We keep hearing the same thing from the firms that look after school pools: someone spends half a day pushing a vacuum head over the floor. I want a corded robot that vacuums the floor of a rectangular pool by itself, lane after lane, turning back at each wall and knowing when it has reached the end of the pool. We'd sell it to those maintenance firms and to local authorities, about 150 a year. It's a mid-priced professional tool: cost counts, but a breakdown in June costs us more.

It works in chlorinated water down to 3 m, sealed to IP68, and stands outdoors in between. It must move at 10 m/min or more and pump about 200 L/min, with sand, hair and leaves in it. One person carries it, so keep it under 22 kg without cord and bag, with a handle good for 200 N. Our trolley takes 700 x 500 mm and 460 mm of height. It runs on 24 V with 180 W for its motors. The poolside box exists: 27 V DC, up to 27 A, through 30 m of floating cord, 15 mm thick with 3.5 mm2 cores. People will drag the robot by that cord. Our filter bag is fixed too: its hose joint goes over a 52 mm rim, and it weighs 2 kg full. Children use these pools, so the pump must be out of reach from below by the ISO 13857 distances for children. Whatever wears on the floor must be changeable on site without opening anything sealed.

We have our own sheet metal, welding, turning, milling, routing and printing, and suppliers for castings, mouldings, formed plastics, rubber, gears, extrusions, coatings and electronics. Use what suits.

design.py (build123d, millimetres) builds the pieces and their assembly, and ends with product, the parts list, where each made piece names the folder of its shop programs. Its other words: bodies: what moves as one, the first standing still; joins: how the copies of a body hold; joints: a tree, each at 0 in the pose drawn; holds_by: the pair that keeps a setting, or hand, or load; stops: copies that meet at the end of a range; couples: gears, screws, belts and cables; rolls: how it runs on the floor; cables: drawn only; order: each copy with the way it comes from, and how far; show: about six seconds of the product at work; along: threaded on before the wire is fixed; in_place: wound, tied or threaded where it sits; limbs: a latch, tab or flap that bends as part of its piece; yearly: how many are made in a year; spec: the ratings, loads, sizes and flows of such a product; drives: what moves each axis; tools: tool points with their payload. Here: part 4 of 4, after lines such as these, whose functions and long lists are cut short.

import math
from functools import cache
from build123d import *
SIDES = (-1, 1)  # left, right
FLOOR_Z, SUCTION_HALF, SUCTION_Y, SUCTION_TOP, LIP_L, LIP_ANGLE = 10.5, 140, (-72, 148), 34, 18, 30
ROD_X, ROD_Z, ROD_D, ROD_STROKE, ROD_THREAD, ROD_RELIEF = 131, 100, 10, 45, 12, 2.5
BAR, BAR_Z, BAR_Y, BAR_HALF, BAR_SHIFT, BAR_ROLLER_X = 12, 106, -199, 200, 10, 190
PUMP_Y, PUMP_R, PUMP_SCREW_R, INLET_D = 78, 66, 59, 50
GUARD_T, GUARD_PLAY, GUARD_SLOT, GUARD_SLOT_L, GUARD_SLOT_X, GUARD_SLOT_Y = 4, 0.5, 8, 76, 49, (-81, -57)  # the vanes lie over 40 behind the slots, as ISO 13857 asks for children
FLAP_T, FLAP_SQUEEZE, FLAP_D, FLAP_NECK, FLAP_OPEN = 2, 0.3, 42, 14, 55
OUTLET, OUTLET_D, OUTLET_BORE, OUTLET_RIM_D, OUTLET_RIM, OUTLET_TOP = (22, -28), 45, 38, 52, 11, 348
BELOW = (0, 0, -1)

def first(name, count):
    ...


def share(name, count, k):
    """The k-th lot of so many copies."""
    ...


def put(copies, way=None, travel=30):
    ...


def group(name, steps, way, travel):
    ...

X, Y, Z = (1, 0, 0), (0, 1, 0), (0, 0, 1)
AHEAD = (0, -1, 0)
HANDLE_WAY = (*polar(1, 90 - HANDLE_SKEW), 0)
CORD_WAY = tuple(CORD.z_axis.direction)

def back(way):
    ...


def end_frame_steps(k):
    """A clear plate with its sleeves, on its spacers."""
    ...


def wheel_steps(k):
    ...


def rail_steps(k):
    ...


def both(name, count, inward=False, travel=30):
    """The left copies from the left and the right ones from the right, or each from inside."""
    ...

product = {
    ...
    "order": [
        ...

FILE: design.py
        *group("front frame", [put("Front plate-1"), put("Chassis anode-1", AHEAD), put(first("Anode screw", 2), AHEAD), put(first("Anode nut", 2), Y),
                               put("Reed switch-5", AHEAD), put(share("Reed screw", 2, 4), AHEAD), put(share("Reed nut", 2, 4), Y), put(share("Bumper bolt", 2, 0), Y, 50)], AHEAD, 40),
        *both("Bar guide", 1), put(share("End nut", 4, 0), AHEAD), *both("Front screw", 2),
        *group("rear frame", [put("Rear plate-1"), put("Roller yoke-1", Z), put(first("Yoke screw", 2), Z), put(first("Yoke nut", 2), BELOW), put("Rear post-1", Z), put("Post screw-1", BELOW),
                              put(share("Bumper bolt", 2, 1), AHEAD, 75)], Y, 60),
        put(share("End nut", 4, 1), Y), *both("Rear screw", 2),
        *group("return bar", [put("Return bar-1"), put("Bar magnet-1", Z)], X, 330), put(first("Stop screw", 2), Z), put(first("Drag pad", 2), Z), put(first("Drag spring", 2), Z), put(first("Drag screw", 2), Z),
        *end_frame_steps(0), *end_frame_steps(1),
        *[step for k in (0, 1) for step in wheel_steps(k) + rail_steps(k)],
        *group("riser", [put("Riser pipe-1"), put("Oval flange-1", Z), put(first("Flange insert", 2), Z)], Z, 200),
        *both("Float screw", 2, travel=50), *both("Float", 1, True, 14), *both("Float washer", 2, True, 14), *both("Float nut", 2, True, 12),
        *[step for n in (1, 2) for step in (*group(f"collar {n}", [put(f"Magnet collar-{n}"), put(f"Ring magnet-{n}", AHEAD)], Z, 30), put(f"Touch rod-{n}", AHEAD, 600), put(f"Collar set screw-{n}", Z, 12))],
        # Each ball comes out of its mould on its insert, and is screwed on as one
        *[step for n in range(1, 5) for step in group(f"ball {n}", [put(f"Ball insert-{n}"), put(f"Ball tip-{n}", (0, SIDES[n % 2 - 1], 0))], (0, SIDES[n % 2 - 1], 0), 30)],
        put(first("Roller post", 4), Z), put(first("Guide roller", 4), Z), put(first("Roller washer", 4), Z), put(first("Roller screw", 4), Z, 40),
        *group("cover", [put("Cover-1"), put("Top float-1", BELOW, 160), put("Plate tape-1", X), put("Rating plate-1", X)], Z, 170), *group("outlet", [put("Oval flange-2"), put("Outlet socket-1", Z)], Z, 30),
        put(first("Outlet washer", 2), Z), put(first("Outlet bolt", 2), Z),
        *group("handle", [put("Handle bar-1"), put("Grip-1", back(HANDLE_WAY), 110), put("Handle leg-1", back(HANDLE_WAY)), put("Handle leg-2", HANDLE_WAY),
                          put("Handle bar screw-1", back(HANDLE_WAY)), put("Handle bar screw-2", HANDLE_WAY)], Z, 30),
        put(first("Handle screw", 2), Z), put("Cord clip-1", HANDLE_WAY), put("Clip screw-1", HANDLE_WAY), put("Clip nut-1", back(HANDLE_WAY), 10), {**put("Cord wrap-1"), "in_place": "wound"}, put("Cord sleeve-1", CORD_WAY),
        {**put("Sleeve tie-1"), "in_place": "tied"},
    ],
    "show": [
        {"move": {"roll": 300, "impeller": 2160, "flap": FLAP_OPEN}, "seconds": 2, "steady": True},
        {"move": {"left touch rod": ROD_STROKE, "right touch rod": ROD_STROKE, "roll": 345, "impeller": 2880}, "seconds": 0.6, "steady": True},
        {"move": {"roll": 45, "return bar": -2 * BAR_SHIFT, "impeller": 5040}, "seconds": 2, "steady": True},
        {"move": {"left touch rod": 0, "right touch rod": 0, "roll": 0, "return bar": 0, "impeller": 5760, "flap": 0}, "seconds": 1.2, "steady": True},
    ],
    "spec": {"size": [430, 630, 410], "grams": 18000, "volts": 24, "watts": 180, "ip": 68, "depth_m": 3, "use": "outdoor, wet",
             "loads": [{"on": "Handle bar-1", "newtons": 200, "way": list(Z)}],
             "flows": [{"of": "water", "bar": 0.6, "in": [GUARD_SLOT_X, PUMP_Y + GUARD_SLOT_Y[1], FLOOR_Z + GUARD_T + 6], "out": [*OUTLET, OUTLET_TOP - 5], "open": {"flap": FLAP_OPEN}, "shut": {"flap": 0}, "bore": 10}]},  # 0.6 bar with the outlet shut
}
